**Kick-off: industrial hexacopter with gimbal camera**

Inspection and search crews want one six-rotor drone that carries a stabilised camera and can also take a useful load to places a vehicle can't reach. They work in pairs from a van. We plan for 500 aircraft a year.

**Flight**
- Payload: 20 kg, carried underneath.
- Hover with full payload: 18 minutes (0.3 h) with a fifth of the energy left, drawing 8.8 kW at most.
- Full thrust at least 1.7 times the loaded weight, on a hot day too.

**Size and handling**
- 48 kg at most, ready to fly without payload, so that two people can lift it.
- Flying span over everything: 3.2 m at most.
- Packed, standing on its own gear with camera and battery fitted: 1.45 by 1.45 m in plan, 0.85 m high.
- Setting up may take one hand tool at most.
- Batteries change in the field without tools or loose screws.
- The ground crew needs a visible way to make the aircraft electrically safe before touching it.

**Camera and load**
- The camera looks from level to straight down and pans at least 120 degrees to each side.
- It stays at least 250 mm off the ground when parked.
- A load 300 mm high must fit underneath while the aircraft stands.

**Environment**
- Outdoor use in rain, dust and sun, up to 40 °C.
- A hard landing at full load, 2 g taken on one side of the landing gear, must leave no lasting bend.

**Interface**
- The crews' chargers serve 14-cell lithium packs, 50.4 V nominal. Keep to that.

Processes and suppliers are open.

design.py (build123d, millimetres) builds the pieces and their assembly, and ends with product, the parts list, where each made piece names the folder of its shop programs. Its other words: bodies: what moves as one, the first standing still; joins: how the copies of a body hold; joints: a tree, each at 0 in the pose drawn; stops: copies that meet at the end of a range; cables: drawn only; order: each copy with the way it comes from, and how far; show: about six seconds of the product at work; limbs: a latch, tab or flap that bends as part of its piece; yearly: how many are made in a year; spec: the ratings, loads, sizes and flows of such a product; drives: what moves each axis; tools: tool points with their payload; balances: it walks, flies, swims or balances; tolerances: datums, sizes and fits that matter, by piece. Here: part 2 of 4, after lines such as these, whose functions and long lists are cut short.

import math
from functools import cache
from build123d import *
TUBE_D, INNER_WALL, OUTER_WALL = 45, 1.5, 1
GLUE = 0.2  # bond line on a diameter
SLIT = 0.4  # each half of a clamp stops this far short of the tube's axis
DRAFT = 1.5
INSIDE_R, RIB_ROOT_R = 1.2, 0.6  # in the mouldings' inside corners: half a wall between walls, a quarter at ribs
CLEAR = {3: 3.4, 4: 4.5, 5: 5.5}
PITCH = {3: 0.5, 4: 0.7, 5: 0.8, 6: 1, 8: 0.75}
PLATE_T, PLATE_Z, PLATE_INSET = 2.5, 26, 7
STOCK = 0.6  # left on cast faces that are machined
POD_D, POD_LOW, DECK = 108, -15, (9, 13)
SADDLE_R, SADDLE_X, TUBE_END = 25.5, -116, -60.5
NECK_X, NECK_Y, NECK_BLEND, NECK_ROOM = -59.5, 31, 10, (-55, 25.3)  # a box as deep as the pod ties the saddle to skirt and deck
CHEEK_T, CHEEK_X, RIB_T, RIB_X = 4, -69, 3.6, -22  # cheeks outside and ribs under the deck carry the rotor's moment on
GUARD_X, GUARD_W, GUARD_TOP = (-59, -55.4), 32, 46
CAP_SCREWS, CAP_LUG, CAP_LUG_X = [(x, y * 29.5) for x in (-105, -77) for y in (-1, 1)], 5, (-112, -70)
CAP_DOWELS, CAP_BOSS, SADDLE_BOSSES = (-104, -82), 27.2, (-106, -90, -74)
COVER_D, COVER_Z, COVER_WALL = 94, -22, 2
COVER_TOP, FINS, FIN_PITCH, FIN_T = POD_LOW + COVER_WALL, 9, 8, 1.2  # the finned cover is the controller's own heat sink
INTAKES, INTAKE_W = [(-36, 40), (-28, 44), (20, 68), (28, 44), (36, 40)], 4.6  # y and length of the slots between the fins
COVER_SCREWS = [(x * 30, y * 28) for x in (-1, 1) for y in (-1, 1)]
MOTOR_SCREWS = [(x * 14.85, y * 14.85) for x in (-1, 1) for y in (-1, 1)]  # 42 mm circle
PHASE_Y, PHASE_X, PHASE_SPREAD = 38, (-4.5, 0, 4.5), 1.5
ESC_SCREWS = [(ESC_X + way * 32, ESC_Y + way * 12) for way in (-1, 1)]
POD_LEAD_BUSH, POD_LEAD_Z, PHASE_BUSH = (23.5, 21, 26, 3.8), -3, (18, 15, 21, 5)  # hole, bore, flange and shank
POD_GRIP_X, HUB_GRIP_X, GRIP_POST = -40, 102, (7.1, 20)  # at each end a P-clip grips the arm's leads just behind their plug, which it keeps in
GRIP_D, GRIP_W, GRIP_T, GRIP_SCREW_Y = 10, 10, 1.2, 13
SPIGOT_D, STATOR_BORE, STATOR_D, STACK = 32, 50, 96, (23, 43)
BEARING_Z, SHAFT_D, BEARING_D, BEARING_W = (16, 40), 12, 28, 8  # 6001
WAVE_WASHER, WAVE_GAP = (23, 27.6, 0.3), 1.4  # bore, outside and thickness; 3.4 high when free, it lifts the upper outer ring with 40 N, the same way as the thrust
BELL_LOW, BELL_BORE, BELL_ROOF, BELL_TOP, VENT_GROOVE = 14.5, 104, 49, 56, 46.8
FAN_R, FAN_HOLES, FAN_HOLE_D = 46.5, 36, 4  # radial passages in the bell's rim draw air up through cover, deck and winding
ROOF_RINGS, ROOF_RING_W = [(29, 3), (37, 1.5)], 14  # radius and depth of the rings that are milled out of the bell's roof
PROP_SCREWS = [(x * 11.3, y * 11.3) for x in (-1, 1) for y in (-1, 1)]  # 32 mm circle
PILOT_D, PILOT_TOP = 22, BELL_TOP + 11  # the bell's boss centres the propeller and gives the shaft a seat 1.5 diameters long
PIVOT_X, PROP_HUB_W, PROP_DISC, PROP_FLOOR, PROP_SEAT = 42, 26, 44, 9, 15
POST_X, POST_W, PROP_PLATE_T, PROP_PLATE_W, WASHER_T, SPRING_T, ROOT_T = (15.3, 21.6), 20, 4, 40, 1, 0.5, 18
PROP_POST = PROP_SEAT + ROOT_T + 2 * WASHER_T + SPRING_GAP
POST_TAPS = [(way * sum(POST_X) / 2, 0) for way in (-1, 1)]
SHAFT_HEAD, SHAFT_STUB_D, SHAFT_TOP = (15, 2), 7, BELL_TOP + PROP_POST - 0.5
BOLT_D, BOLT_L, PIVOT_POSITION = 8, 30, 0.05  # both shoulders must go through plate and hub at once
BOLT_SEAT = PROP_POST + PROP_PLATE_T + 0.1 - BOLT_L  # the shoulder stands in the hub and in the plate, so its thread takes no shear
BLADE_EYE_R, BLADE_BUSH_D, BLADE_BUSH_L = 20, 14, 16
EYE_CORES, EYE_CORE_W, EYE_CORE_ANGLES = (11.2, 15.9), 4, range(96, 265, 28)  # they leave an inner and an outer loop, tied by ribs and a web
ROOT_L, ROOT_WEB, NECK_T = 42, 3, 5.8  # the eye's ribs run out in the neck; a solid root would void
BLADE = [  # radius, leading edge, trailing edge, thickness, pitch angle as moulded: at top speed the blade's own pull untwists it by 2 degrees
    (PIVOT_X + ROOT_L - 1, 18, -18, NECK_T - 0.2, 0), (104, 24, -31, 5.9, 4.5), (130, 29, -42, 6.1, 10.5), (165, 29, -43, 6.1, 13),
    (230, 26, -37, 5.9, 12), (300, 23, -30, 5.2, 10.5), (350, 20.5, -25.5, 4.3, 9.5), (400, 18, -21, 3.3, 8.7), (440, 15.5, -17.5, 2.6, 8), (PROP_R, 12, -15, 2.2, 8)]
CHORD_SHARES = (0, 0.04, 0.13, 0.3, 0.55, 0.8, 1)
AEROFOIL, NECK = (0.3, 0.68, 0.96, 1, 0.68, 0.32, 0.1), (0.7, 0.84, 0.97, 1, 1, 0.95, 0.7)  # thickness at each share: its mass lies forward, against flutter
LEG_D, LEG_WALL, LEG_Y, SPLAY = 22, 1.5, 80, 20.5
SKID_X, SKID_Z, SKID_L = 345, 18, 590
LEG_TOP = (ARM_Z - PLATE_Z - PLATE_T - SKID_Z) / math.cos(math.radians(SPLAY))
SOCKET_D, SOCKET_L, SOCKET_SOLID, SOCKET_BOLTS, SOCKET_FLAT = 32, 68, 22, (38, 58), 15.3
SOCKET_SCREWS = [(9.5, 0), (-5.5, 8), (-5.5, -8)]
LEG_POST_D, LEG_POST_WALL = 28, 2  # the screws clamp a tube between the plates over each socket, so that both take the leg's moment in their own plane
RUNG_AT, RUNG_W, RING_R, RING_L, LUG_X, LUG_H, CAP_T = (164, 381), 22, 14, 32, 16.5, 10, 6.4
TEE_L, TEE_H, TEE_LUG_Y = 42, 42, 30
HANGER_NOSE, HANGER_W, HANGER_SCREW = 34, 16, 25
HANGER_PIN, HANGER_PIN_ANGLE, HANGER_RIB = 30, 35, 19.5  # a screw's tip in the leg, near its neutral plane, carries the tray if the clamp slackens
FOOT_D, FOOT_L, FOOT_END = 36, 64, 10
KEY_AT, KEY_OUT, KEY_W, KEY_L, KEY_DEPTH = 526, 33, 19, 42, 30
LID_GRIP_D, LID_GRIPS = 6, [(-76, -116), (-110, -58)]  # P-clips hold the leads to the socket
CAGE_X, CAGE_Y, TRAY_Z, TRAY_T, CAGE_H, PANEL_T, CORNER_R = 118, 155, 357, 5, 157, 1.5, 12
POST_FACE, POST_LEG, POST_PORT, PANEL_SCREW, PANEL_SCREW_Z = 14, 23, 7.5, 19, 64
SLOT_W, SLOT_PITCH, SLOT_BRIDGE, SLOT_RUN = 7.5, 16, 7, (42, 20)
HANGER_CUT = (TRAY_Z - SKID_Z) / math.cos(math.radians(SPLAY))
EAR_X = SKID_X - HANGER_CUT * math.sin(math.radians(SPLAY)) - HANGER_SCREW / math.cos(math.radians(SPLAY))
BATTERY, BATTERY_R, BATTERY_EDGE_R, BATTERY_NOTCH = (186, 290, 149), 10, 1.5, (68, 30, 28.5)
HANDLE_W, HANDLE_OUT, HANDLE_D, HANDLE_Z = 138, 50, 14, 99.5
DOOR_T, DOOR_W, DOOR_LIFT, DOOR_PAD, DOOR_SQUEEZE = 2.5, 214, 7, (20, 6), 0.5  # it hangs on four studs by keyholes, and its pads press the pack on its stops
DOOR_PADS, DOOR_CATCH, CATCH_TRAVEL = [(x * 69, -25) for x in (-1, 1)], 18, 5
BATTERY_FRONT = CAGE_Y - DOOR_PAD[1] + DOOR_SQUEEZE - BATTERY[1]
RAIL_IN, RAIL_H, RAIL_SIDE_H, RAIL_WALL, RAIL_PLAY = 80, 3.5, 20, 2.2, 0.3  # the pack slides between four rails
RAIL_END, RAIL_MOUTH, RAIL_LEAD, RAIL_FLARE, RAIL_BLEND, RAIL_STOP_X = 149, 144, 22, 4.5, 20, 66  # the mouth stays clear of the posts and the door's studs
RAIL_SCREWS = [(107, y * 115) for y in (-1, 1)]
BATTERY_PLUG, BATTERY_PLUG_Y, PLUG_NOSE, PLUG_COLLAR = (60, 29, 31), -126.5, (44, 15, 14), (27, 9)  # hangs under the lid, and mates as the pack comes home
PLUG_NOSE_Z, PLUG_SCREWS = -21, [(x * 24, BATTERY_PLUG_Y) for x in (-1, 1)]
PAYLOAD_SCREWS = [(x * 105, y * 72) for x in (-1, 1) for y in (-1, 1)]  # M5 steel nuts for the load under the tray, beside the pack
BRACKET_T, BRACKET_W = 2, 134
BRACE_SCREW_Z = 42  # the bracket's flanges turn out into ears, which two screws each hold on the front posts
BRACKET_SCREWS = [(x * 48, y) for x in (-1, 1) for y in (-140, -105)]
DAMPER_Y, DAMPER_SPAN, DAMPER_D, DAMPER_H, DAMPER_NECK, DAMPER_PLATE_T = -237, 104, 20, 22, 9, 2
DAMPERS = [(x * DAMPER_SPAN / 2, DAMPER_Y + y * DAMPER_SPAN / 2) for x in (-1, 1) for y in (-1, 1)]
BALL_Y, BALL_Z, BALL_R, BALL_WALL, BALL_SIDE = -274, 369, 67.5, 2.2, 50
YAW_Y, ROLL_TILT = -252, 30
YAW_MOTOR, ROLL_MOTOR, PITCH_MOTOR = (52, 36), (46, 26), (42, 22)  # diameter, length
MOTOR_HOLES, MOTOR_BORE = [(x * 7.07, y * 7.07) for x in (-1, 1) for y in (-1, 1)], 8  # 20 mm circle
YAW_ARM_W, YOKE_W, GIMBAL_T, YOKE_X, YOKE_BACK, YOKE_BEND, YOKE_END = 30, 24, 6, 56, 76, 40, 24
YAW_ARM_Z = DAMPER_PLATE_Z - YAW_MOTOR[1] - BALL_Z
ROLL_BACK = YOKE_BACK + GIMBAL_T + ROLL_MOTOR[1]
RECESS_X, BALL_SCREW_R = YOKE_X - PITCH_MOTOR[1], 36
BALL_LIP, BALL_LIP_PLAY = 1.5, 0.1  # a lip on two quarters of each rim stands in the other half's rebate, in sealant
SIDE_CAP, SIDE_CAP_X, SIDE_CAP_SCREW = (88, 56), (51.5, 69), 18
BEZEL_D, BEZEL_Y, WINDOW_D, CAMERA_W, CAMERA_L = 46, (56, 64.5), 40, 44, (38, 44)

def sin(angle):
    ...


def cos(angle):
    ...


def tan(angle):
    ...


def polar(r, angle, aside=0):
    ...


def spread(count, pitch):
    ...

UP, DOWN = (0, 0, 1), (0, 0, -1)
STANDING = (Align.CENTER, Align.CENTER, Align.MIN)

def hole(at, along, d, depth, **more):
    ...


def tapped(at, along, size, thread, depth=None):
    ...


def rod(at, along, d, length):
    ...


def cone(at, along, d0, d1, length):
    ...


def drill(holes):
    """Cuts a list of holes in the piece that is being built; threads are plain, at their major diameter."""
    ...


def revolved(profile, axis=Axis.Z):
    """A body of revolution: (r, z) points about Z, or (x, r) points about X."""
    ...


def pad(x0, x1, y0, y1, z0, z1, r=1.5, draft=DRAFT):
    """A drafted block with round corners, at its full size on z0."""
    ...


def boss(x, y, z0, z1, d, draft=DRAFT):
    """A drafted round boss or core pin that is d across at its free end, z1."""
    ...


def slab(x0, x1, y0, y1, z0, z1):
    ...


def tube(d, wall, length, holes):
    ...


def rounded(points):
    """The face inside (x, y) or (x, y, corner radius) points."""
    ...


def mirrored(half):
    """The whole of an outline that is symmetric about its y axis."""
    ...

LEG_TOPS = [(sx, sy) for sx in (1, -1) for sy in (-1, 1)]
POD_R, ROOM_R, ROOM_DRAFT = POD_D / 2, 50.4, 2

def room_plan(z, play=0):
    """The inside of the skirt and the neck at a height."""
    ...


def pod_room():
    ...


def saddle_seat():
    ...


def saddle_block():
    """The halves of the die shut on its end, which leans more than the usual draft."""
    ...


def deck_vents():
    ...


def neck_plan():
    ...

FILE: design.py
def pod_rib(y, thickness, points):
    """A drafted rib along x: (x, z) points, the first at its root."""
    xs, zs = zip(*points)
    tip = max(zs, key=lambda z: abs(z - zs[0]))
    return pad(min(xs) - 2, max(xs) + 2, y - thickness / 2, y + thickness / 2, zs[0], tip, 0.5) & Solid.extrude(Plane.XZ.offset(-50) * rounded(points), (0, -100, 0))


@cache
def pod_base_casting():
    saddle = rod((SADDLE_X - 2, 0, 0), (1, 0, 0), 2 * SADDLE_R, 80) & saddle_block()
    rib_y = COVER_SCREWS[1][1]
    with BuildPart() as casting:
        add(revolved([(0, POD_LOW), (POD_R - 0.4, POD_LOW), (POD_R, -SLIT), (POD_R - 0.35, DECK[1]), (30, DECK[1]), (29, DECK[1] + STOCK), (0, DECK[1] + STOCK)]))
        extrude(neck_plan(), amount=DECK[1] + SLIT, dir=UP, taper=DRAFT)
        extrude(neck_plan(), amount=-POD_LOW - SLIT, dir=DOWN, taper=DRAFT)
        add([saddle, pad(CAP_LUG_X[0], CAP_LUG_X[1] + 30, -34.5, 34.5, -SLIT, -8, 4), pad(*GUARD_X, -GUARD_W / 2, GUARD_W / 2, DECK[1], GUARD_TOP, 0.8)])
        add([pod_rib(side * (NECK_Y - CHEEK_T / 2 - 0.3), CHEEK_T, [(NECK_X + 2, -SLIT), (NECK_X + 2, DECK[1] - 0.5), (NECK_X, DECK[1] - 0.5), (CHEEK_X + 3.5, 1.5, 6), (CHEEK_X, -SLIT)]) for side in (-1, 1)])
        add([boss(x, 0, -23, -SADDLE_R - 1, 8, 8) for x in SADDLE_BOSSES])
        add([pod_room(), saddle_seat()], mode=Mode.SUBTRACT)
        add([boss(x, y, DECK[0] + 1, COVER_TOP, 7, 2) for x, y in COVER_SCREWS])
        add([pod_rib(side * rib_y, RIB_T, [(-44.5, DECK[0] + 1), (-44.5, COVER_TOP + 1), (-29, COVER_TOP + 1), (RIB_X, DECK[0] + 1)]) for side in (-1, 1)])
        add(deck_vents(), mode=Mode.SUBTRACT)
        add(cone((0, 0, DECK[0]), UP, SPIGOT_D - 1, SPIGOT_D - 1.6, 5), mode=Mode.SUBTRACT)
    return casting.part


POD_BASE_HOLES = ([hole((x, y, DECK[0]), UP, CLEAR[4], 7, countersink=9.2) for x, y in MOTOR_SCREWS]
                  + [hole((0, PHASE_Y, DECK[1]), DOWN, PHASE_BUSH[0], 10)] + [tapped((x, y, COVER_TOP), UP, 3, 8) for x, y in COVER_SCREWS]
                  + [tapped((x, y, -SLIT), DOWN, 4, 9) for x, y in CAP_SCREWS]
                  + [hole((NECK_X - 1, 0, POD_LEAD_Z), (1, 0, 0), POD_LEAD_BUSH[0], 7)])


def make_pod_base():
    casting = pod_base_casting()
    with BuildPart() as base:
        add(casting)
        with Locations((0, 0, DECK[1])):
            Cylinder(35, 2, align=STANDING, mode=Mode.SUBTRACT)
            Cylinder(SPIGOT_D / 2, 10, mode=Mode.SUBTRACT)
        drill(POD_BASE_HOLES)
    return base.part


@cache
def pod_cap_casting():
    with BuildPart() as casting:
        add(rod((SADDLE_X - 2, 0, 0), (1, 0, 0), 2 * SADDLE_R, 72) & pad(SADDLE_X, TUBE_END + 0.5, -40, 40, SLIT, 30))
        add(pad(*CAP_LUG_X, -34.5, 34.5, SLIT, CAP_LUG, 4))
        add([boss(x, 0, 23, CAP_BOSS, 8.4, 5) for x in CAP_DOWELS])
        add(rod((SADDLE_X - 30, 0, 0), (1, 0, 0), TUBE_D, 110), mode=Mode.SUBTRACT)
    return casting.part


POD_CAP_HOLES = [hole((x, y, CAP_LUG), DOWN, CLEAR[4], 8) for x, y in CAP_SCREWS] + [tapped((x, 0, CAP_BOSS), DOWN, 4, 7) for x in CAP_DOWELS]


def make_pod_cap():
    casting = pod_cap_casting()
    with BuildPart() as cap:
        add(casting)
        drill(POD_CAP_HOLES)
    return cap.part


def cover_intakes():
    return [pad(-length / 2, length / 2, y - INTAKE_W / 2, y + INTAKE_W / 2, POD_LOW - 1, COVER_TOP + 1, 2) for y, length in INTAKES]


@cache
def pod_cover_casting():
    r, plan = COVER_D / 2, room_plan(COVER_TOP, 0.4)
    with BuildPart() as fins:
        with BuildSketch(Plane.YZ):
            with Locations(*[(y, 0) for y in spread(FINS, FIN_PITCH)]):
                Polygon(*mirrored([(FIN_T / 2, COVER_Z + 0.5), (FIN_T / 2 + 0.2, POD_LOW)]), align=None)
        extrude(amount=r, both=True)
        Cylinder(r - 0.8, 60, mode=Mode.INTERSECT)
    with BuildPart() as casting:
        extrude(plan, amount=COVER_WALL, dir=DOWN, taper=3)
        add(revolved([(r - 1.7, POD_LOW), (r - 1.5, COVER_Z), (r - 0.2, COVER_Z), (r, POD_LOW)]))
        add([fins.part, *[boss(x, y, POD_LOW, POD_LOW - 4, 6.4, 3) for x, y in ESC_SCREWS], boss(POD_GRIP_X, GRIP_SCREW_Y, POD_LOW, POD_LOW - 4, 9, 3)])
        add(cover_intakes() + [slab(50.4, 52, -10, 10, POD_LOW, COVER_TOP)], mode=Mode.SUBTRACT)  # the flat takes the gate
    return casting.part


POD_COVER_HOLES = [hole((x, y, COVER_TOP), DOWN, CLEAR[3], COVER_WALL + 1.5) for x, y in COVER_SCREWS] + [tapped((x, y, COVER_TOP), DOWN, 3, 9.5) for x, y in ESC_SCREWS]
POD_COVER_HOLES += [tapped((POD_GRIP_X, GRIP_SCREW_Y, COVER_TOP), DOWN, 4, 9.5)]


def make_pod_cover():
    casting = pod_cover_casting()
    with BuildPart() as cover:
        add(casting)
        drill(POD_COVER_HOLES)
    return cover.part


SEAT_PRESS = 0.016  # N7 seats; retaining compound holds the motor's lower ring when its hub is hot
SEAT_PLAY = 0.01  # the upper ring slides in a greased H7 seat
HUB_TOP, WAVE_SEAT = BEARING_Z[1] + BEARING_W, BEARING_Z[1] - WAVE_GAP
SEAT_R, SLIDE_R = (BEARING_D - SEAT_PRESS) / 2, (BEARING_D + SEAT_PLAY) / 2
STATOR_HUB_OUT = [(SPIGOT_D / 2 - 0.52, 10), (SPIGOT_D / 2 - 0.02, 10.5), (SPIGOT_D / 2 - 0.02, DECK[1]), (27, DECK[1]), (27, STACK[0]),
                  (STATOR_BORE / 2 - 0.03, STACK[0]), (STATOR_BORE / 2 - 0.03, STACK[1] - 0.5), (STATOR_BORE / 2 - 0.53, STACK[1]), (18, STACK[1]), (18, HUB_TOP)]
STATOR_HUB_IN = [(SLIDE_R + 0.4, HUB_TOP), (SLIDE_R, HUB_TOP - 0.4), (SLIDE_R, WAVE_SEAT), (12, WAVE_SEAT), (12, BEARING_Z[0] + BEARING_W),
                 (SEAT_R, BEARING_Z[0] + BEARING_W), (SEAT_R, 10.4), (SEAT_R + 0.4, 10)]
STATOR_HUB_HOLES = ([tapped((x, y, DECK[1]), UP, 4, 9.5) for x, y in MOTOR_SCREWS]
                    + [hole((*polar(20, a + aside), DECK[1]), UP, 8, 26) for a in range(0, 360, 90) for aside in (-15, 15)])  # these save weight


def make_stator_hub():
    with BuildPart() as hub:
        with BuildSketch(Plane.XZ):
            Polygon(*STATOR_HUB_OUT, *STATOR_HUB_IN, align=None)
        revolve(axis=Axis.Z)
        drill(STATOR_HUB_HOLES)
    return hub.part


BELL_OUT = [(POD_R, BELL_LOW), (POD_R, VENT_GROOVE - 2.5), (POD_R - 0.8, VENT_GROOVE - 2.5), (POD_R - 0.8, VENT_GROOVE + 2.5), (POD_R, VENT_GROOVE + 2.5), (POD_R, 51), (POD_R - 1, 52),
            (24, BELL_TOP), (PILOT_D / 2 - 0.02, BELL_TOP), (PILOT_D / 2 - 0.02, PILOT_TOP - 0.6), (PILOT_D / 2 - 0.62, PILOT_TOP)]
BELL_IN = [(SHAFT_D / 2 + 0.4, PILOT_TOP), (SHAFT_D / 2, PILOT_TOP - 0.4), (SHAFT_D / 2, BELL_ROOF), (FAN_R, BELL_ROOF), (FAN_R, STACK[1] + 1), (BELL_BORE / 2, STACK[1] + 1),
           (BELL_BORE / 2, BELL_LOW + 0.5), (BELL_BORE / 2 + 0.5, BELL_LOW)]
BELL_HOLES = ([tapped((x, y, BELL_TOP), DOWN, 4, 8.5) for x, y in PROP_SCREWS]
              + [hole((*polar(POD_R - 0.8, a), VENT_GROOVE), (*polar(-1, a), 0), FAN_HOLE_D, 9) for a in range(5, 360, 360 // FAN_HOLES)])


def make_rotor_bell():
    with BuildPart() as bell:
        with BuildSketch(Plane.XZ):
            Polygon(*BELL_OUT, *BELL_IN, align=None)
        revolve(axis=Axis.Z)
        add([ring(2 * r - ROOF_RING_W, 2 * r + ROOF_RING_W, BELL_ROOF, BELL_ROOF + depth) for r, depth in ROOF_RINGS], mode=Mode.SUBTRACT)
        drill(BELL_HOLES)
    return bell.part


SHAFT_PRESS = 0.04
SHAFT = [(SHAFT_D / 2 - 0.5, BEARING_Z[0]), (SHAFT_D / 2, BEARING_Z[0] + 0.5), (SHAFT_D / 2, BELL_ROOF), ((SHAFT_D + SHAFT_PRESS) / 2, BELL_ROOF + 0.3), ((SHAFT_D + SHAFT_PRESS) / 2, PILOT_TOP),
         (SHAFT_HEAD[0] / 2, PILOT_TOP), (SHAFT_HEAD[0] / 2, PILOT_TOP + SHAFT_HEAD[1]), (SHAFT_STUB_D / 2, PILOT_TOP + SHAFT_HEAD[1]), (SHAFT_STUB_D / 2, SHAFT_TOP - 0.5), (SHAFT_STUB_D / 2 - 0.5, SHAFT_TOP)]
SHAFT_HOLE = tapped((0, 0, BEARING_Z[0]), UP, 6, 13)


def make_rotor_shaft():
    with BuildPart() as shaft:
        with BuildSketch(Plane.XZ):
            Polygon((0, BEARING_Z[0]), *SHAFT, (0, SHAFT_TOP), align=None)
        revolve(axis=Axis.Z)
        drill([SHAFT_HOLE])
    return shaft.part


def prop_hub_plan():
    with BuildSketch() as plan:
        SlotCenterToCenter(2 * PIVOT_X, PROP_HUB_W)
        Circle(PROP_DISC / 2)
        fillet([v for v in plan.vertices() if 1 < abs(v.X) < PROP_DISC / 2 and abs(v.Y) > 1], 9)
    return plan.sketch


PIVOTS = [(way * PIVOT_X, 0) for way in (-1, 1)]
PROP_HUB_HOLES = ([hole((x, y, PROP_FLOOR), DOWN, CLEAR[4], PROP_FLOOR + 3) for x, y in PROP_SCREWS] + [tapped((x, y, PROP_POST), DOWN, 3, 7) for x, y in POST_TAPS]
                  + [hole((x, y, PROP_SEAT), DOWN, BOLT_D, PROP_SEAT - BOLT_SEAT) for x, y in PIVOTS] + [tapped((x, y, BOLT_SEAT), DOWN, 6, BOLT_SEAT + 2) for x, y in PIVOTS])


def make_propeller_hub():
    plan = prop_hub_plan()
    with BuildPart() as hub:
        extrude(plan, amount=PROP_SEAT, dir=UP)
        with BuildSketch():
            with Locations(*POST_TAPS):
                Rectangle(POST_X[1] - POST_X[0], POST_W)
        extrude(amount=PROP_POST)
        add(slab(-POST_X[0], POST_X[0], -PROP_DISC, PROP_DISC, PROP_FLOOR, PROP_POST), mode=Mode.SUBTRACT)
        drill(PROP_HUB_HOLES + [hole((0, 0, 0), UP, PILOT_D, PROP_FLOOR)])
    return hub.part


PROP_PLATE_HOLES = ([hole((x, y, PROP_PLATE_T), DOWN, BOLT_D - 0.2, PROP_PLATE_T + 5, ream=BOLT_D) for x, y in PIVOTS]
                    + [hole((x, y, PROP_PLATE_T), DOWN, CLEAR[3], PROP_PLATE_T + 3) for x, y in POST_TAPS])


def prop_plate_blank():
    end, r = PIVOT_X + PROP_HUB_W / 2, PROP_HUB_W / 2 - 2
    with BuildSketch() as blank:
        add(rounded(mirrored([(0, -PROP_PLATE_W / 2 - 0.5, 20), (end, -r - 0.5, r), (end, r + 0.5, r), (0, PROP_PLATE_W / 2 + 0.5, 20)])))
        with Locations(*PROP_SCREWS):
            Circle(4, mode=Mode.SUBTRACT)  # a key reaches the propeller's screws
        with Locations((-8, 0), (8, 0)):
            RectangleRounded(10, 7, 3, mode=Mode.SUBTRACT)
    return blank.sketch


def make_propeller_plate():
    blank = prop_plate_blank()
    with BuildPart() as plate:
        extrude(blank, amount=PROP_PLATE_T, dir=UP)
        drill(PROP_PLATE_HOLES)
    return plate.part


def blade_camber(row, share):
    """The point (y, z) of a section's mean line, share of the chord behind the leading edge."""
    r, lead, trail, thick, pitch = row
    y = lead + (trail - lead) * share
    return y, y * tan(pitch) + (4 * share * (1 - share) - 0.8) * 0.03 * (lead - trail) * min(pitch / 6, 1)


def blade_section(row):
    line, fullness = [blade_camber(row, share) for share in CHORD_SHARES], AEROFOIL if row[4] else NECK
    skins = [[Vector(row[0] - PIVOT_X, y, z + way * max(f * row[3], 0.8) / 2) for (y, z), f in zip(line, fullness)] for way in (1, -1)]
    upper, lower = (Edge.make_spline(skin, parameters=list(CHORD_SHARES)) for skin in skins)
    return Face(Wire([upper, Edge.make_line(skins[0][-1], skins[1][-1]), lower, Edge.make_line(skins[1][0], skins[0][0])]))


BLADE_HOLES = [hole((0, 0, ROOT_T / 2), DOWN, BLADE_BUSH_D - 0.5, ROOT_T + 5, ream=BLADE_BUSH_D)]


def blade_root():
    w, bore, neck, parallel = BLADE_EYE_R, BLADE_BUSH_D / 2 - 0.3, BLADE[0][1] + 0.3, 12
    outline, pocket = (rounded(half + [(p[0], -p[1], *p[2:]) for p in reversed(half)]) for half in (
        [(-w, w, w - 0.1), (parallel, w, 20), (ROOT_L, neck, 1)], [(-bore, bore, bore - 0.3), (parallel, bore + 0.3, 20), (ROOT_L + 1, neck - 9)]))
    with BuildPart() as room:
        extrude(Pos(0, 0, ROOT_WEB / 2) * pocket, amount=ROOT_T, dir=UP, taper=-1)
        add([pad(2.5, ROOT_L + 3, *[side * r for r in EYE_CORES], ROOT_WEB / 2, ROOT_T, 1, -1) for side in (-1, 1)])
        with BuildSketch(Plane.XZ):
            Polygon((bore + 3, ROOT_WEB / 2), (ROOT_L, NECK_T / 2), (ROOT_L + 5, NECK_T / 2), (ROOT_L + 5, 0), (bore + 3, 0), align=None)
        extrude(amount=30, both=True, mode=Mode.SUBTRACT)
    with BuildPart() as root:
        extrude(outline, amount=ROOT_T / 2, dir=UP, taper=1)
        with BuildSketch(Plane.XZ):
            Polygon((parallel - 2, ROOT_T / 2), (ROOT_L, NECK_T / 2 + 0.2), (ROOT_L, ROOT_T), (parallel - 2, ROOT_T), align=None)
        extrude(amount=30, both=True, mode=Mode.SUBTRACT)
        add([room.part, boss(0, 0, ROOT_WEB, 0, 2 * bore - 0.2, 1)], mode=Mode.SUBTRACT)
        add([Rot(0, 0, a) * pad(*EYE_CORES, -EYE_CORE_W / 2, EYE_CORE_W / 2, ROOT_WEB / 2, ROOT_T, 1, -0.7) for a in EYE_CORE_ANGLES], mode=Mode.SUBTRACT)
        mirror(about=Plane.XY)
    return root.part


@cache
def blade_moulding():
    """The blade of a rotor that turns anticlockwise, seen from above: its leading edge is at +y."""
    sections, root = [blade_section(row) for row in BLADE], blade_root()
    with BuildPart() as blade:
        loft(sections)
        add(root)
    return blade.part


def make_blade_ccw():
    moulding = blade_moulding()
    with BuildPart() as blade:
        add(moulding)
        drill(BLADE_HOLES)
    return blade.part


def make_blade_cw():
    other = make_blade_ccw()
    with BuildPart() as blade:
        add(mirror(other, about=Plane.XZ, mode=Mode.PRIVATE))
    return blade.part


# ---------------------------------------------------------------- landing gear
LEG_L = LEG_TOP - SOCKET_SOLID - LEG_D / 2
LEG_TUBE_HOLES = [hole((LEG_D / 2, 0, z - LEG_D / 2), (-1, 0, 0), CLEAR[size], LEG_D + 3) for z, size in [(TEE_LUG_Y, 3)] + [(LEG_TOP - z, 4) for z in SOCKET_BOLTS]]
LEG_TUBE_HOLES += [hole((*polar(LEG_D / 2, 90 + HANGER_PIN_ANGLE), HANGER_CUT + HANGER_PIN - LEG_D / 2), (*polar(-1, 90 + HANGER_PIN_ANGLE), 0), 4.3, 5)]
SKID_TUBE_HOLES = [hole((LEG_D / 2, 0, SKID_L / 2 + way * LEG_Y), (-1, 0, 0), CLEAR[3], LEG_D + 3) for way in (-1, 1)]


def make_leg_tube():
    return tube(LEG_D, LEG_WALL, LEG_L, LEG_TUBE_HOLES)


def make_skid_tube():
    return tube(LEG_D, LEG_WALL, SKID_L, SKID_TUBE_HOLES)


SPOT_FACES = [hole((way * SOCKET_D / 2, 0, -z), (-way, 0, 0), 10, SOCKET_D / 2 - SOCKET_FLAT) for z in SOCKET_BOLTS for way in (-1, 1)]
LEG_SOCKET_HOLES = ([hole((SOCKET_D / 2, 0, -z), (-1, 0, 0), CLEAR[4], SOCKET_D + 2) for z in SOCKET_BOLTS]
                    + [tapped((x * cos(SPLAY), y, -x * sin(SPLAY)), (-sin(SPLAY), 0, -cos(SPLAY)), 4, 10.5) for x, y in SOCKET_SCREWS])
LEG_BORE = LEG_D + 0.2


def make_leg_post():
    return tube(LEG_POST_D, LEG_POST_WALL, 2 * PLATE_Z, [])


def make_leg_socket():
    with BuildPart() as socket:
        with BuildSketch(Plane.XZ):
            Polygon((0, 10), (SOCKET_D / 2, 10), (SOCKET_D / 2, 1 - SOCKET_L), (SOCKET_D / 2 - 1, -SOCKET_L), (LEG_BORE / 2 + 0.6, -SOCKET_L), (LEG_BORE / 2, 0.6 - SOCKET_L),
                    (LEG_BORE / 2, -SOCKET_SOLID), (0, -SOCKET_SOLID), align=None)
        revolve(axis=Axis.Z)
        split(bisect_by=Plane((0, 0, 0), z_dir=(sin(SPLAY), 0, cos(SPLAY))), keep=Keep.BOTTOM)
        drill(SPOT_FACES + LEG_SOCKET_HOLES)
    return socket.part


def half_ring(x, y0, y1):
    """One half of a clamp ring round a leg that lies along Y, with drafted ends."""
    return rod((x, y0 - 1, 0), (0, 1, 0), 2 * RING_R, y1 - y0 + 2) & pad(x - 20, x + 20, y0, y1, SLIT, RING_R + 1)


def leg_seat(x, y0=-60):
    return rod((x, y0, 0), (0, 1, 0), LEG_D, 120)


def lugs(sides, x=0, y=0):
    """Screw lugs that widen into the ring round (x, y); their M3 screws are set to 0.3 N m."""
    outlines = [rounded([(x + side * out, y + way * half, r) for out, half, r, way in ((LUG_X + 4.3, 3.4, 4, -1), (LUG_X + 4.3, 3.4, 4, 1), (7.5, 7.5, 0.5, 1), (7.5, 7.5, 0.5, -1))]) for side in sides]
    return [Solid.extrude_taper(Pos(0, 0, SLIT) * outline, (0, 0, LUG_H - SLIT), DRAFT) for outline in outlines]


def lug_holes(places):
    return [boss(x, y, RING_R + 2, 0, CLEAR[3], 0.7) for x, y in places]


RUNG_SCREWS = [(sx * LEG_Y + way * LUG_X, 0) for sx in (-1, 1) for way in (-1, 1)]


def rung_pockets():
    """Three-cornered pockets that leave a zigzag rib along the rung's hidden side."""
    step, half, cutters = 18, RUNG_W / 2 - 2.5, []
    for k in range(-2, 3):
        way = 1 if k % 2 else -1
        face = rounded([(k * step - step + 3, way * half, 0.8), (k * step + step - 3, way * half, 0.8), (k * step, way * (2 - half), 0.8)])
        cutters.append(Solid.extrude_taper(face, (0, 0, LUG_H - 2.5), 1))
    for side in (-1, 1):
        end = rounded([(side * x, y, 0.8) for x, y in ((41, half), (58.5, half), (58.5, -half), (56, -half))])
        cutters += [Solid.extrude_taper(end, (0, 0, LUG_H - 2.5), 1), *[pad(side * 60.5, side * 66.5, way * 4.5, way * half, 0, LUG_H - 2.5, 1, 1) for way in (-1, 1)]]
    return cutters


def make_rung():
    pockets = rung_pockets()
    with BuildPart() as rung:
        add(pad(-LEG_Y, LEG_Y, -RUNG_W / 2, RUNG_W / 2, SLIT, LUG_H))
        add([half_ring(sx * LEG_Y, -RING_L / 2, RING_L / 2) for sx in (-1, 1)] + lugs([-1], -LEG_Y) + lugs([1], LEG_Y))
        add([leg_seat(sx * LEG_Y) for sx in (-1, 1)] + pockets, mode=Mode.SUBTRACT)
        add(lug_holes(RUNG_SCREWS), mode=Mode.SUBTRACT)
    return rung.part

def cap_section(nose=False):
    with BuildSketch() as section:
        Circle(RING_R)
        Rectangle(2 * LUG_X + 9, 2 * CAP_T)
        if nose:
            add(rounded(mirrored([(HANGER_W / 2, 0), (HANGER_W / 2, HANGER_NOSE, 3)])))
            low, high = (polar(HANGER_RIB, HANGER_PIN_ANGLE, aside) for aside in (-7, 5))
            add(rounded([(0, low[1]), low, (*high, 1), (0, high[1])]))
        Circle(LEG_D / 2, mode=Mode.SUBTRACT)
        with Locations((0, SLIT - 20)):
            Rectangle(60, 40, mode=Mode.SUBTRACT)
        fillet([v for v in section.vertices() if abs(v.X) > LUG_X + 4 and v.Y > 1], 1.5)
    return section.sketch


def cap_holes(z, thread=CAP_T + 1):
    return [tapped((way * LUG_X, SLIT, z), (0, 1, 0), 3, thread) for way in (-1, 1)]


def make_rung_cap():
    section = cap_section()
    with BuildPart() as cap:
        extrude(section, amount=RING_L / 2, both=True)
        drill(cap_holes(0))
    return cap.part


HANGER_L = RUNG_AT[1] + RING_L / 2 - HANGER_CUT
HANGER_HOLES = cap_holes(RUNG_AT[1] - HANGER_CUT, 13.5) + [tapped((0, HANGER_SCREW, HANGER_SCREW * tan(SPLAY)), (0, -sin(SPLAY), cos(SPLAY)), 5, 11)]
HANGER_HOLES += [tapped((*polar(HANGER_RIB, HANGER_PIN_ANGLE), HANGER_PIN), (*polar(-1, HANGER_PIN_ANGLE), 0), 4, HANGER_RIB - 9)]


def make_tray_hanger():
    section = cap_section(nose=True)
    with BuildPart() as hanger:
        extrude(section, amount=HANGER_L, dir=UP)
        split(bisect_by=Plane((0, 0, 0), z_dir=(0, -sin(SPLAY), cos(SPLAY))))
        drill(HANGER_HOLES)
    return hanger.part


TEE_SCREWS, TEE_BOLTS = [(way * LUG_X, TEE_LUG_Y) for way in (-1, 1)], [(0, 0), (0, TEE_LUG_Y)]  # a bolt through the skid, and one through the leg


def tee_seats():
    return [leg_seat(0, 0), rod((-60, 0, 0), (1, 0, 0), LEG_D, 120)]


def make_tee_half():
    with BuildPart() as tee:
        add(rod((-TEE_L, 0, 0), (1, 0, 0), 2 * RING_R + 0.6, 2 * TEE_L) & pad(-TEE_L / 2, TEE_L / 2, -20, 20, SLIT, RING_R + 1))
        add([half_ring(0, 0, TEE_H), *[boss(x, y, 8, RING_R + 0.8, 8) for x, y in TEE_BOLTS], *lugs((-1, 1), y=TEE_LUG_Y)])
        add(tee_seats(), mode=Mode.SUBTRACT)
        add(lug_holes(TEE_SCREWS + TEE_BOLTS), mode=Mode.SUBTRACT)
    return tee.part


FOOT_GRIP = 0.6  # the rubber is stretched so much over the skid


def make_skid_foot():
    r, bore = FOOT_D / 2, (LEG_D - FOOT_GRIP) / 2
    with BuildPart() as foot:
        with BuildSketch(Plane.XZ):
            add(rounded([(bore + 0.8, 0), (14, 0, 1), (r - 0.4, 30, 20), (r, 44), (r - 1, 44.6), (r - 1, 46.4), (r, 47), (r, FOOT_L - 2, 8), (0, FOOT_L),
                         (0, FOOT_L - 5), (8, FOOT_L - 5), (8, FOOT_L - FOOT_END), (bore, FOOT_L - FOOT_END), (bore, 0.8)]))
        revolve(axis=Axis.Z)
    return foot.part


def key_pocket():
    return pad(KEY_OUT - KEY_W / 2 - 0.35, KEY_OUT + KEY_W / 2 + 0.35, -KEY_L / 2 - 0.35, KEY_L / 2 + 0.35, -1, KEY_DEPTH, 3, 0.6)


def make_socket_holder():
    places = [(way * LUG_X, 0) for way in (-1, 1)]
    with BuildPart() as holder:
        add([half_ring(0, -RING_L / 2, RING_L / 2), *lugs((-1, 1)), pad(KEY_OUT - KEY_W / 2 - 3.2, KEY_OUT + KEY_W / 2 + 3.2, -KEY_L / 2 - 3.2, KEY_L / 2 + 3.2, SLIT, KEY_DEPTH - 3, 5, 0.6)])
        add([pad(11, 22, y - 1.5, y + 1.5, SLIT, LUG_H - 1, 0.5) for y in (-13, 13)])
        add([leg_seat(0), key_pocket()], mode=Mode.SUBTRACT)
        add(lug_holes(places), mode=Mode.SUBTRACT)
    return holder.part


# ---------------------------------------------------------------- cage
POST_SCREWS = [(sx * (CAGE_X - POST_PORT), sy * (CAGE_Y - POST_PORT)) for sx in (-1, 1) for sy in (-1, 1)]
HANGER_SCREWS = [(sx * EAR_X, sy * LEG_Y) for sx, sy in LEG_TOPS]


def lattice(half_w, half_h, keep=lambda x, y: True):
    """Rows of slanting slots, long and short in turn, that fill a window."""
    slots, reach = [], (half_w + half_h) * cos(45)
    for row in range(-int(reach // SLOT_PITCH), int(reach // SLOT_PITCH) + 1):
        across = row * SLOT_PITCH
        start = max(across - half_w / cos(45), -across - half_h / cos(45)) + SLOT_W / 2
        end = min(across + half_w / cos(45), -across + half_h / cos(45)) - SLOT_W / 2
        k = row
        while end - start > SLOT_W + 2:
            run = min(SLOT_RUN[k % 2], end - start)
            if all(keep(*polar(start + run * share, 45, across)) for share in (0, 0.5, 1)):
                slots.append(Pos(polar(start + run / 2, 45, across)) * Rot(0, 0, 45) * rounded(mirrored([(run / 2, -SLOT_W / 2, 1.5), (run / 2, SLOT_W / 2, 1.5)])))
            start, k = start + run + SLOT_BRIDGE, k + 1
    return slots


def panel_screws(half):
    return [(sx * (half - PANEL_SCREW), sz * PANEL_SCREW_Z) for sx in (-1, 1) for sz in (-1, 1)]


BRACE_SCREWS = [(sx * (CAGE_X - PANEL_SCREW), sz * BRACE_SCREW_Z) for sx in (-1, 1) for sz in (-1, 1)]


def panel_blank(half, more_screws=()):
    slots = lattice(half - POST_LEG - 1, CAGE_H / 2 - 9)
    with BuildSketch() as blank:
        RectangleRounded(2 * (half - POST_FACE) - 0.8, CAGE_H - 0.8, 1)
        with Locations(*panel_screws(half), *more_screws):
            Circle(1.8, mode=Mode.SUBTRACT)
        add(slots, mode=Mode.SUBTRACT)
    return blank.sketch


def sheet(blank, thickness):
    with BuildPart() as piece:
        extrude(blank, amount=thickness, dir=UP)
    return piece.part


def make_side_panel():
    return sheet(panel_blank(CAGE_Y), PANEL_T)


def make_end_panel():
    return sheet(panel_blank(CAGE_X, BRACE_SCREWS), PANEL_T)


BOTH_RAILS_SCREWS = [(sx * x, y) for sx in (1, -1) for x, y in RAIL_SCREWS]
DOOR_HOLES = [tapped((DOOR_CATCH - CAGE_X, 0, DOOR_T), DOWN, 8, DOOR_T + 2) | {"pitch": PITCH[8]}]


def door_blank():
    handle_y, window = RAIL_H + HANDLE_Z - CAGE_H / 2 - DOOR_LIFT / 2, (HANDLE_W + 4, HANDLE_D + DOOR_LIFT + 4)
    slots = lattice(DOOR_PADS[1][0] - 14, CAGE_H / 2 - 9, lambda x, y: abs(y - handle_y) > window[1] / 2 + 12)
    with BuildSketch() as blank:
        RectangleRounded(DOOR_W, CAGE_H - 0.8, 4)
        with Locations(*panel_screws(CAGE_X)):
            with Locations((0, -DOOR_LIFT)):
                Circle(3.9, mode=Mode.SUBTRACT)
            with Locations((0, -DOOR_LIFT / 2 - 0.2)):
                SlotCenterToCenter(DOOR_LIFT, 4.4, rotation=90, mode=Mode.SUBTRACT)
        with Locations((0, handle_y)):
            RectangleRounded(*window, 5, mode=Mode.SUBTRACT)
        add(slots, mode=Mode.SUBTRACT)
    return blank.sketch


def make_battery_door():
    blank = door_blank()
    with BuildPart() as door:
        extrude(blank, amount=DOOR_T, dir=UP)
        drill(DOOR_HOLES)
    return door.part


def lid_blank():
    slots = lattice(CAGE_X - 16, CAGE_Y - 16, lambda x, y: not (abs(x) < 62 and y < -90) and all(math.dist((x, y), at) > 15 for at in LID_GRIPS))
    with BuildSketch() as blank:
        RectangleRounded(2 * CAGE_X, 2 * CAGE_Y, CORNER_R)
        with Locations(*POST_SCREWS, *BRACKET_SCREWS, *PLUG_SCREWS, *LID_GRIPS):
            Circle(CLEAR[4] / 2, mode=Mode.SUBTRACT)
        with Locations(*BOTH_RAILS_SCREWS):
            Circle(CLEAR[3] / 2, mode=Mode.SUBTRACT)
        with Locations((0, BATTERY_PLUG_Y)):
            Circle(PLUG_COLLAR[0] / 2 + 0.2, mode=Mode.SUBTRACT)
        add(slots, mode=Mode.SUBTRACT)
    return blank.sketch


def make_cage_lid():
    return sheet(lid_blank(), PANEL_T)


def tray_blank():
    ear = [(CAGE_X, LEG_Y - 40, 20), (EAR_X - 22, LEG_Y - 10, 20), (EAR_X + 8, LEG_Y - 10, 5), (EAR_X + 8, LEG_Y + 10, 5), (EAR_X - 22, LEG_Y + 10, 20), (CAGE_X, LEG_Y + 40, 20), (CAGE_X, CAGE_Y, CORNER_R)]
    with BuildSketch() as blank:
        add(rounded(mirrored([(x, -y, r) for x, y, r in reversed(ear)] + ear)))
        with Locations(*POST_SCREWS):
            Circle(CLEAR[4] / 2, mode=Mode.SUBTRACT)
        with Locations(*HANGER_SCREWS):
            Circle(CLEAR[5] / 2, mode=Mode.SUBTRACT)
        for x, y, size in ((0, 0, (156, 124, 14)), (0, -122, (128, 48, 12)), (0, 122, (156, 48, 12)), (-104, 0, (14, 100, 6)), (104, 0, (14, 100, 6))):
            with Locations((x, y)):
                RectangleRounded(*size, mode=Mode.SUBTRACT)
        with Locations(*[(sx * 136, sy * LEG_Y) for sx, sy in LEG_TOPS]):
            SlotOverall(28, 12, mode=Mode.SUBTRACT)
    return blank.sketch


TRAY_HOLES = [hole((x, y, TRAY_T), DOWN, d, TRAY_T + 3) for places, d in ((PAYLOAD_SCREWS, 6.4), (BOTH_RAILS_SCREWS, CLEAR[3])) for x, y in places]


def make_battery_tray():
    blank = tray_blank()
    with BuildPart() as tray:
        extrude(blank, amount=TRAY_T, dir=UP)
        drill(TRAY_HOLES)
    return tray.part


RAIL_X, RAIL_STOP, RAIL_RAMP = BATTERY[0] / 2 + RAIL_PLAY, BATTERY_FRONT + RAIL_H * tan(1), RAIL_MOUTH - RAIL_LEAD


def rail_cores():
    w = RAIL_WALL
    with BuildPart() as pocket:
        add(pad(RAIL_STOP_X + w, RAIL_X + 0.6, w - RAIL_END, RAIL_STOP - w, 0, RAIL_SIDE_H - w, 1.5, 1))
        fillet(pocket.edges().group_by(Axis.Z)[-1], INSIDE_R)
    return [pocket.part, *[boss(x, y, 0, 15, 2.15, 0.5) for x, y in RAIL_SCREWS]]


def make_right_rail():
    """A runner and a side wall, with a ramp and a flare at the door and a stop at the front."""
    out = RAIL_X + RAIL_WALL + 0.7
    side = rounded([(RAIL_STOP_X, -RAIL_END, 2), (out, -RAIL_END, 2), (out, RAIL_RAMP), (out + RAIL_FLARE, RAIL_MOUTH, 0.8), (RAIL_X + RAIL_FLARE, RAIL_MOUTH, 0.8), (RAIL_X, RAIL_RAMP, RAIL_BLEND),
                    (RAIL_X, RAIL_STOP, 2), (RAIL_STOP_X, RAIL_STOP, 2)])
    runner = rounded([(RAIL_IN, RAIL_STOP - 1), (RAIL_X + 1, RAIL_STOP - 1), (RAIL_X + 1, RAIL_RAMP), (RAIL_X + 1.4 + RAIL_FLARE, RAIL_MOUTH - 0.3), (RAIL_IN, RAIL_MOUTH - 0.3, 2)])
    cores = rail_cores()
    with BuildPart() as rail:
        extrude(runner, amount=RAIL_H, dir=UP, taper=1)
        with BuildSketch(Plane.YZ):
            add(rounded([(-RAIL_END, 0), (RAIL_MOUTH, 0), (RAIL_MOUTH, 1.2), (RAIL_RAMP, RAIL_H, RAIL_BLEND), (-RAIL_END, RAIL_H)]))
        extrude(amount=CAGE_X, mode=Mode.INTERSECT)
        extrude(side, amount=RAIL_SIDE_H, dir=UP, taper=1)
        fillet([e for e in rail.edges(Select.NEW) if e.bounding_box().min.Z > 0.5], INSIDE_R)
        for x, y in RAIL_SCREWS:
            add([boss(x, y, 0, 14, 6.6, 1), pad(RAIL_X + 0.6, x, y - 1.1, y + 1.1, 0, 12, 0.4, 1), pad(RAIL_X + 0.6, x + 4.5, y - 6, y + 6, 0, RAIL_WALL, 2)])
            fillet([e for e in rail.edges(Select.NEW) if e.center().Z > 0.5], RIB_ROOT_R)
        add(cores, mode=Mode.SUBTRACT)
    return rail.part


def make_left_rail():
    other = make_right_rail()
    with BuildPart() as rail:
        add(mirror(other, about=Plane.YZ, mode=Mode.PRIVATE))
    return rail.part


POST_SECTION = [(0, 0, CORNER_R), (-POST_FACE, 0), (-POST_FACE, -PANEL_T), (-POST_LEG, -PANEL_T, 0.5), (-POST_LEG, -5.5, 0.5), (-11.5, -5.5, 1), (-11.5, -11.5, 4), (-5.5, -11.5, 1),
                (-5.5, -POST_LEG, 0.5), (-PANEL_T, -POST_LEG, 0.5), (-PANEL_T, -POST_FACE), (0, -POST_FACE)]
POST_HOLES = ([tapped((-POST_PORT, -POST_PORT, z), way, 4, 11) for z, way in ((0, UP), (CAGE_H, DOWN))]
              + [tapped((*at, CAGE_H / 2 + sz * z), way, 3, 5) for z in (PANEL_SCREW_Z, BRACE_SCREW_Z) for sz in (-1, 1)
                 for at, way in (((-PANEL_SCREW, -PANEL_T), (0, -1, 0)), ((-PANEL_T, -PANEL_SCREW), (-1, 0, 0)))]
              + [hole((-DOOR_CATCH, -PANEL_T, CAGE_H / 2), (0, -1, 0), 4.5, 7)])  # for the door's catch


def make_corner_post():
    with BuildPart() as post:
        extrude(rounded(POST_SECTION), amount=CAGE_H, dir=UP)
        drill(POST_HOLES)
    return post.part


# ---------------------------------------------------------------- gimbal
BRACKET_Y, FLANGE_Y, FLANGE_H, BRACKET_BEND = (DAMPER_Y - 64, -95), (DAMPER_Y - 40, -CAGE_Y - 4), (9, 46), 2
BRACKET_FLAT = BRACKET_W / 2 - BRACKET_T - BRACKET_BEND
BRACE_X, BRACE_Z = (BRACKET_W / 2 + BRACKET_BEND, CAGE_X - POST_FACE), (12, FLANGE_H[1])
BRACE_HOLES = [(CAGE_X - PANEL_SCREW, CAGE_H / 2 + PANEL_T + BRACKET_T - z) for z in (PANEL_SCREW_Z, BRACE_SCREW_Z)]


def bracket_ear():
    with BuildSketch() as ear:
        add(rounded([(BRACE_X[0], BRACE_Z[0]), (BRACE_X[1], BRACE_Z[0], 4), (BRACE_X[1], BRACE_Z[1], 4), (BRACE_X[0], BRACE_Z[1])]))
        with Locations(*BRACE_HOLES):
            Circle(1.9, mode=Mode.SUBTRACT)
    return ear.sketch


def bracket_web():
    with BuildSketch() as web:
        add(rounded(mirrored([(BRACKET_FLAT, BRACKET_Y[0], 10), (BRACKET_FLAT, BRACKET_Y[1], 8)])))
        with Locations(*BRACKET_SCREWS, *PLUG_SCREWS):
            Circle(CLEAR[4] / 2, mode=Mode.SUBTRACT)
        with Locations((0, BATTERY_PLUG_Y)):
            Circle(PLUG_COLLAR[0] / 2 + 0.2, mode=Mode.SUBTRACT)
        with Locations(*DAMPERS):
            Circle(DAMPER_NECK / 2, mode=Mode.SUBTRACT)
        for way in (-1, 1):
            add(rounded([(way * x, y, 4) for x, y in ((6, -278), (48, -237), (6, -170))]), mode=Mode.SUBTRACT)
    return web.sketch


def make_gimbal_bracket():
    """Built upside down: its side flanges hang down when fitted."""
    web, ear, turn = bracket_web(), bracket_ear(), BRACKET_T + BRACKET_BEND
    with BuildPart() as bracket:
        with BuildSketch(Plane.XZ.offset(-FLANGE_Y[1])):
            with Locations((BRACKET_FLAT, turn)):
                Circle(turn)
                Circle(BRACKET_BEND, mode=Mode.SUBTRACT)
                Rectangle(turn, turn, align=(Align.MIN, Align.MAX), mode=Mode.INTERSECT)
        extrude(amount=FLANGE_Y[1] - FLANGE_Y[0])
        with BuildSketch(Plane.YZ.offset(BRACKET_W / 2 - BRACKET_T)):
            Polygon((FLANGE_Y[0], turn), (FLANGE_Y[1], turn), (FLANGE_Y[1], FLANGE_H[1]), (FLANGE_Y[0], FLANGE_H[0]), align=None)
        extrude(amount=BRACKET_T)
        with BuildSketch(Plane.XY.offset(BRACE_Z[0])):
            with Locations((BRACE_X[0], FLANGE_Y[1])):
                Circle(turn)
                Circle(BRACKET_BEND, mode=Mode.SUBTRACT)
                Rectangle(turn, turn, align=(Align.MAX, Align.MIN), mode=Mode.INTERSECT)
        extrude(amount=BRACE_Z[1] - BRACE_Z[0])
        extrude(Plane.XZ.offset(CAGE_Y) * ear, amount=BRACKET_T, dir=(0, -1, 0))
        mirror(about=Plane.YZ)
        extrude(web, amount=BRACKET_T, dir=UP)
    return bracket.part


def damper_plate_blank():
    reach = DAMPER_SPAN / 2 + 10
    side = [(reach, -reach, 10), (reach, 20 - reach, 9), (40, -22, 14), (40, 22, 14), (reach, reach - 20, 9), (reach, reach, 10), (reach - 20, reach, 9), (22, 48, 14)]
    with BuildSketch() as blank:
        add(rounded(mirrored([(22, -48, 14), (reach - 20, -reach, 9)] + side)))
        with Locations(*[(x, y - DAMPER_Y) for x, y in DAMPERS]):
            Circle(DAMPER_NECK / 2, mode=Mode.SUBTRACT)
        with Locations((0, YAW_Y - DAMPER_Y)):
            Circle(MOTOR_BORE / 2, mode=Mode.SUBTRACT)
            with Locations(*MOTOR_HOLES):
                Circle(CLEAR[3] / 2, mode=Mode.SUBTRACT)
    return blank.sketch


def make_damper_plate():
    return sheet(damper_plate_blank(), DAMPER_PLATE_T)


def motor_face(at, along, across, reamed=False):
    """The cable hole and four screw holes of a gimbal motor, through an arm."""
    face = Plane(at, x_dir=across, z_dir=along)
    middle = hole(at, along, MOTOR_BORE - 0.2, GIMBAL_T + 5, ream=MOTOR_BORE) if reamed else hole(at, along, MOTOR_BORE, GIMBAL_T + 4)
    return [middle] + [hole(tuple(face.from_local_coords((x, y, 0))), along, CLEAR[3], GIMBAL_T + 4) for x, y in MOTOR_HOLES]


def yaw_arm_outline():
    front, top, outer = YAW_Y - BALL_Y - 16, YAW_ARM_Z, ROLL_BACK + GIMBAL_T
    knee = lambda z, back: ((back - z * sin(ROLL_TILT)) / cos(ROLL_TILT), z)
    return rounded([(front, top, 1), (*knee(top, outer), 16), (*polar(outer, ROLL_TILT, -16), 3), (*polar(ROLL_BACK, ROLL_TILT, -16), 1), (*knee(top - GIMBAL_T, ROLL_BACK), 10), (front, top - GIMBAL_T, 3)])


YAW_CABLE_Y = 60
YAW_ARM_HOLES = (motor_face((YAW_Y - BALL_Y, YAW_ARM_Z, 0), (0, -1, 0), UP) + motor_face((*polar(ROLL_BACK + GIMBAL_T, ROLL_TILT), 0), (*polar(-1, ROLL_TILT), 0), UP)
                 + [hole((YAW_CABLE_Y, YAW_ARM_Z, 0), (0, -1, 0), MOTOR_BORE, GIMBAL_T + 4)])


def make_yaw_arm():
    with BuildPart() as arm:
        extrude(yaw_arm_outline(), amount=YAW_ARM_W / 2, both=True)
        drill(YAW_ARM_HOLES)
    return arm.part


def yoke_outline():
    out, back = YOKE_X + GIMBAL_T, YOKE_BACK + GIMBAL_T
    half = [(out, back, YOKE_BEND + GIMBAL_T), (out, -YOKE_END, 1), (YOKE_X, -YOKE_END, 1), (YOKE_X, YOKE_BACK, YOKE_BEND)]
    return rounded(mirrored(half))


YOKE_CABLE = (28, 6.5)
YOKE_HOLES = (motor_face((0, YOKE_BACK + GIMBAL_T, 0), (0, -1, 0), UP)
              + [h for way in (-1, 1) for h in motor_face((way * (YOKE_X + GIMBAL_T), 0, 0), (-way, 0, 0), UP, reamed=True)]
              + [tapped((way * (YOKE_X + GIMBAL_T), end * SIDE_CAP_SCREW, 0), (-way, 0, 0), 3, GIMBAL_T + 1) for way in (-1, 1) for end in (-1, 1)]
              + [hole((YOKE_X + GIMBAL_T, *YOKE_CABLE), (-1, 0, 0), MOTOR_BORE, GIMBAL_T + 4)])


def make_roll_yoke():
    with BuildPart() as yoke:
        extrude(yoke_outline(), amount=YOKE_W / 2, both=True)
        drill(YOKE_HOLES)
    return yoke.part


SIDE_CAP_H, SIDE_CAP_SEAT = SIDE_CAP_X[1] - SIDE_CAP_X[0], YOKE_X + GIMBAL_T - SIDE_CAP_X[0]


def side_cap_body(inset=0):
    r, flat = SIDE_CAP[0] / 2 - inset, SIDE_CAP[1] / 2 - inset * 0.45
    with BuildPart() as body:
        with BuildSketch(Plane.XZ):
            add(rounded([(0, 0), (r, 0), (r - 0.2, 3 - inset * 0.3, 3), (flat, SIDE_CAP_H - inset, 3), (0, SIDE_CAP_H - inset)]))
        revolve(axis=Axis.Z)
    return body.part


def side_cap_notch():
    return pad(-YOKE_W / 2 - 1, YOKE_W / 2 + 1, 26, 60, -1, SIDE_CAP_SEAT + 0.5, draft=3)


def make_side_cap():
    places = [(0, end * SIDE_CAP_SCREW) for end in (-1, 1)]
    with BuildPart() as cap:
        add(side_cap_body())
        add([side_cap_body(1.8), side_cap_notch()], mode=Mode.SUBTRACT)
        add([boss(x, y, SIDE_CAP_H - 1, SIDE_CAP_SEAT, 8.6) for x, y in places])
        add([boss(x, y, SIDE_CAP_H + 1, SIDE_CAP_SEAT + 2, 6) for x, y in places], mode=Mode.SUBTRACT)
        add(lug_holes(places), mode=Mode.SUBTRACT)
    return cap.part


def ball_body(inset=0):
    r, side, well, floor = BALL_R - inset, BALL_SIDE - inset, 24 + inset, RECESS_X - inset * 1.14
    rim = math.sqrt(r * r - side * side)
    with BuildPart() as body:
        with BuildSketch(Plane.XZ) as section:
            with BuildLine():
                RadiusArc((r, 0), (rim, side), -r)
                Polyline((rim, side), (well + 0.4, side), (well, floor), (0, floor), (0, 0), (r, 0))
            make_face()
            fillet([v for v in section.vertices() if v.X > 1 and abs(v.Y - floor) < 0.01], INSIDE_R + inset)
            if inset:
                fillet(section.vertices().group_by(Axis.Y)[-1], INSIDE_R)
        revolve(axis=Axis.Z)
    return body.part


BALL_FLOOR = RECESS_X - BALL_WALL * 1.14
BALL_WELLS = [(BALL_SCREW_R, 4), (-BALL_SCREW_R, 12)]  # the screw's side, the thread's side


def ball_wells(d=6, lower=0):
    return [boss(x, 0, BALL_SIDE + 1, z * (not lower), d, 0.6) for x, z in BALL_WELLS]


def lens_opening():
    return rod((0, -50, 0), (0, -1, 0), BEZEL_D + GLUE, 70)


def camera_cradle():
    """Two notched ribs that the camera block lies in, and a stop at each of its ends."""
    half = CAMERA_W / 2
    notch = pad(-half, half, -40, 40, half, 0, 0.5, -1)
    return ([pad(-half - 5, half + 5, y - 1.2, y + 1.2, BALL_SIDE, half - 8, 0.3, 0.6) - notch for y in (-32, 32)]
            + [pad(-1.2, 1.2, *sorted((end * (at - 0.25), end * (at + 5))), BALL_SIDE, half - 3, 0.3, 0.6) for end, at in zip((1, -1), CAMERA_L)])


def rim_quarters(turn, outside, z0, z1, short=0):
    """Two opposite quarters of the rim's inner half."""
    inner = BALL_R - BALL_WALL - (0 if z1 < 0 else 1)
    band = revolved([(inner, z0), (outside, z0), (outside - 0.1, z1), (inner + 0.1, z1)])
    return [band & (Rot(0, 0, a) * slab(short, BALL_R, short, BALL_R, -5, 5)) for a in (turn, turn + 180)]


BALL_HOLES = [hole((0, 0, RECESS_X), DOWN, MOTOR_BORE - 0.2, 8, ream=MOTOR_BORE)]


def ball_room():
    body = ball_body(BALL_WALL)
    with BuildPart() as room:
        add(body)
        for posts, r in ((ball_wells(9.4, 1), INSIDE_R), (camera_cradle(), RIB_ROOT_R)):
            add(posts, mode=Mode.SUBTRACT)
            fillet([e for e in room.edges(Select.LAST).group_by(Axis.Z)[-1] if abs(e.center().Y) < CAMERA_L[1] - 0.5], r)
    return room.part


@cache
def ball_moulding():
    step, room = BALL_R - BALL_WALL / 2, ball_room()
    lips, rebates = rim_quarters(0, step - BALL_LIP_PLAY, 0, -BALL_LIP, BALL_LIP_PLAY), rim_quarters(90, step, 0, BALL_LIP + 0.2)
    with BuildPart() as half:
        add(ball_body())
        add(room, mode=Mode.SUBTRACT)
        add(lips)
        add(rebates, mode=Mode.SUBTRACT)
        add(ball_wells() + [lens_opening()], mode=Mode.SUBTRACT)
        drill([hole((BALL_SCREW_R, 0, 0), UP, 3.2, 6), hole((-BALL_SCREW_R, 0, 0), UP, 2.4, 14), hole((0, 0, 28), UP, MOTOR_BORE - 0.6, 8)] + [hole((x, y, 28), UP, CLEAR[3], 8) for x, y in MOTOR_HOLES])
    return half.part


def make_ball_half():
    moulding = ball_moulding()
    with BuildPart() as half:
        add(moulding)
        drill(BALL_HOLES)
    return half.part


WINDOW_Z, WINDOW_T = 61, 2
BEZEL_OUT = [(BEZEL_D / 2 + 1.5, BEZEL_Y[0]), (BEZEL_D / 2 + 1.5, 60), (BEZEL_D / 2, 60), (BEZEL_D / 2, BEZEL_Y[1] - 0.6), (BEZEL_D / 2 - 0.6, BEZEL_Y[1])]
BEZEL_IN = [(WINDOW_D / 2 + 0.6, BEZEL_Y[1]), ((WINDOW_D + GLUE) / 2, BEZEL_Y[1] - 0.55), ((WINDOW_D + GLUE) / 2, WINDOW_Z), (18.5, WINDOW_Z), (18.5, BEZEL_Y[0])]
IDLER_L, IDLER_D, IDLER_BEARING = 14, 30, (8, 16, 5)
HOUSING_OUT = [(IDLER_D / 2, 0), (IDLER_D / 2, IDLER_L - 0.5), (IDLER_D / 2 - 0.5, IDLER_L)]
IDLER_SEAT_R, IDLER_SHOULDER = (IDLER_BEARING[1] - SEAT_PRESS) / 2, IDLER_L - IDLER_BEARING[2]
HOUSING_IN = [(IDLER_SEAT_R + 0.4, IDLER_L), (IDLER_SEAT_R, IDLER_L - 0.4), (IDLER_SEAT_R, IDLER_SHOULDER), (6.75, IDLER_SHOULDER), (6.75, 4), (MOTOR_BORE / 2, 4), (MOTOR_BORE / 2, 0)]
HOUSING_HOLES = [tapped((x, y, 0), UP, 3, 5, 7.5) for x, y in MOTOR_HOLES]
AXLE_SEAT = PITCH_MOTOR[1] - IDLER_L
AXLE_OUT = [(IDLER_D / 2, 0), (IDLER_D / 2, 6.5), (5.2, 6.5), (5.2, AXLE_SEAT), (4, AXLE_SEAT), (4, AXLE_SEAT + 5.5), (3.5, AXLE_SEAT + 6)]
AXLE_SPIGOT = [(MOTOR_BORE / 2 - 0.52, -2.5), (MOTOR_BORE / 2 - 0.02, -2), (MOTOR_BORE / 2 - 0.02, 0)]
AXLE_HOLES = [tapped((x, y, 0), UP, 3, 7.5) for x, y in MOTOR_HOLES]


def turned(profile, holes=()):
    with BuildPart() as piece:
        with BuildSketch(Plane.XZ):
            Polygon(*profile, align=None)
        revolve(axis=Axis.Z)
        drill(holes)
    return piece.part


def make_lens_bezel():
    return turned(BEZEL_OUT + BEZEL_IN)


def make_idler_housing():
    return turned(HOUSING_OUT + HOUSING_IN, HOUSING_HOLES)


def make_idler_axle():
    return turned([(0, AXLE_SPIGOT[0][1]), *AXLE_SPIGOT, *AXLE_OUT, (0, AXLE_SEAT + 6)], AXLE_HOLES)


# ---------------------------------------------------------------- bought parts, to their catalogue sizes
HEADS = {"ISO4762": {3: (5.5, 3, 2.5), 4: (7, 4, 3)}, "ISO7380": {3: (5.7, 1.65, 2), 4: (7.6, 2.2, 2.5), 5: (9.5, 2.75, 3), 6: (10.5, 3.3, 4)},
         "ISO10642": {4: (8.96, 2.48, 2.5)}, "ISO4026": {4: (4, 0, 2)}, "TAPPING": {2.9: (5.5, 2.4, 2)}}


@cache
def make_screw(name):
    norm, size = name.split()
    d, length = (float(v) for v in size.lstrip("M").split("x"))
    (head, high, key), r = HEADS[norm][d], d / 2
    crown_points = {"ISO4762": [(r, 0), (head / 2, 0), (head / 2, high - 0.3), (head / 2 - 0.3, high)], "ISO10642": [(r, -high), (head / 2, 0)], "ISO4026": [(r, 0)]}.get(
        norm, [(r, 0), (head / 2, 0), (head / 2, 0.2 * high), (0.38 * head, 0.7 * high), (0.22 * head, high)])
    top = crown_points[-1][1]
    with BuildPart() as screw:
        with BuildSketch(Plane.XZ):
            Polygon((0, -length), (r - 0.4, -length), (r, 0.4 - length), *crown_points, (0, top), align=None)
        revolve(axis=Axis.Z)
        with BuildSketch(Plane.XY.offset(top)):
            RegularPolygon(key / 2, 6, major_radius=False)
        extrude(amount=-0.4 * d, mode=Mode.SUBTRACT)
    return screw.part


def ring(bore, outside, z0, z1):
    return turned([(bore / 2, z0), (outside / 2, z0), (outside / 2, z1), (bore / 2, z1)])
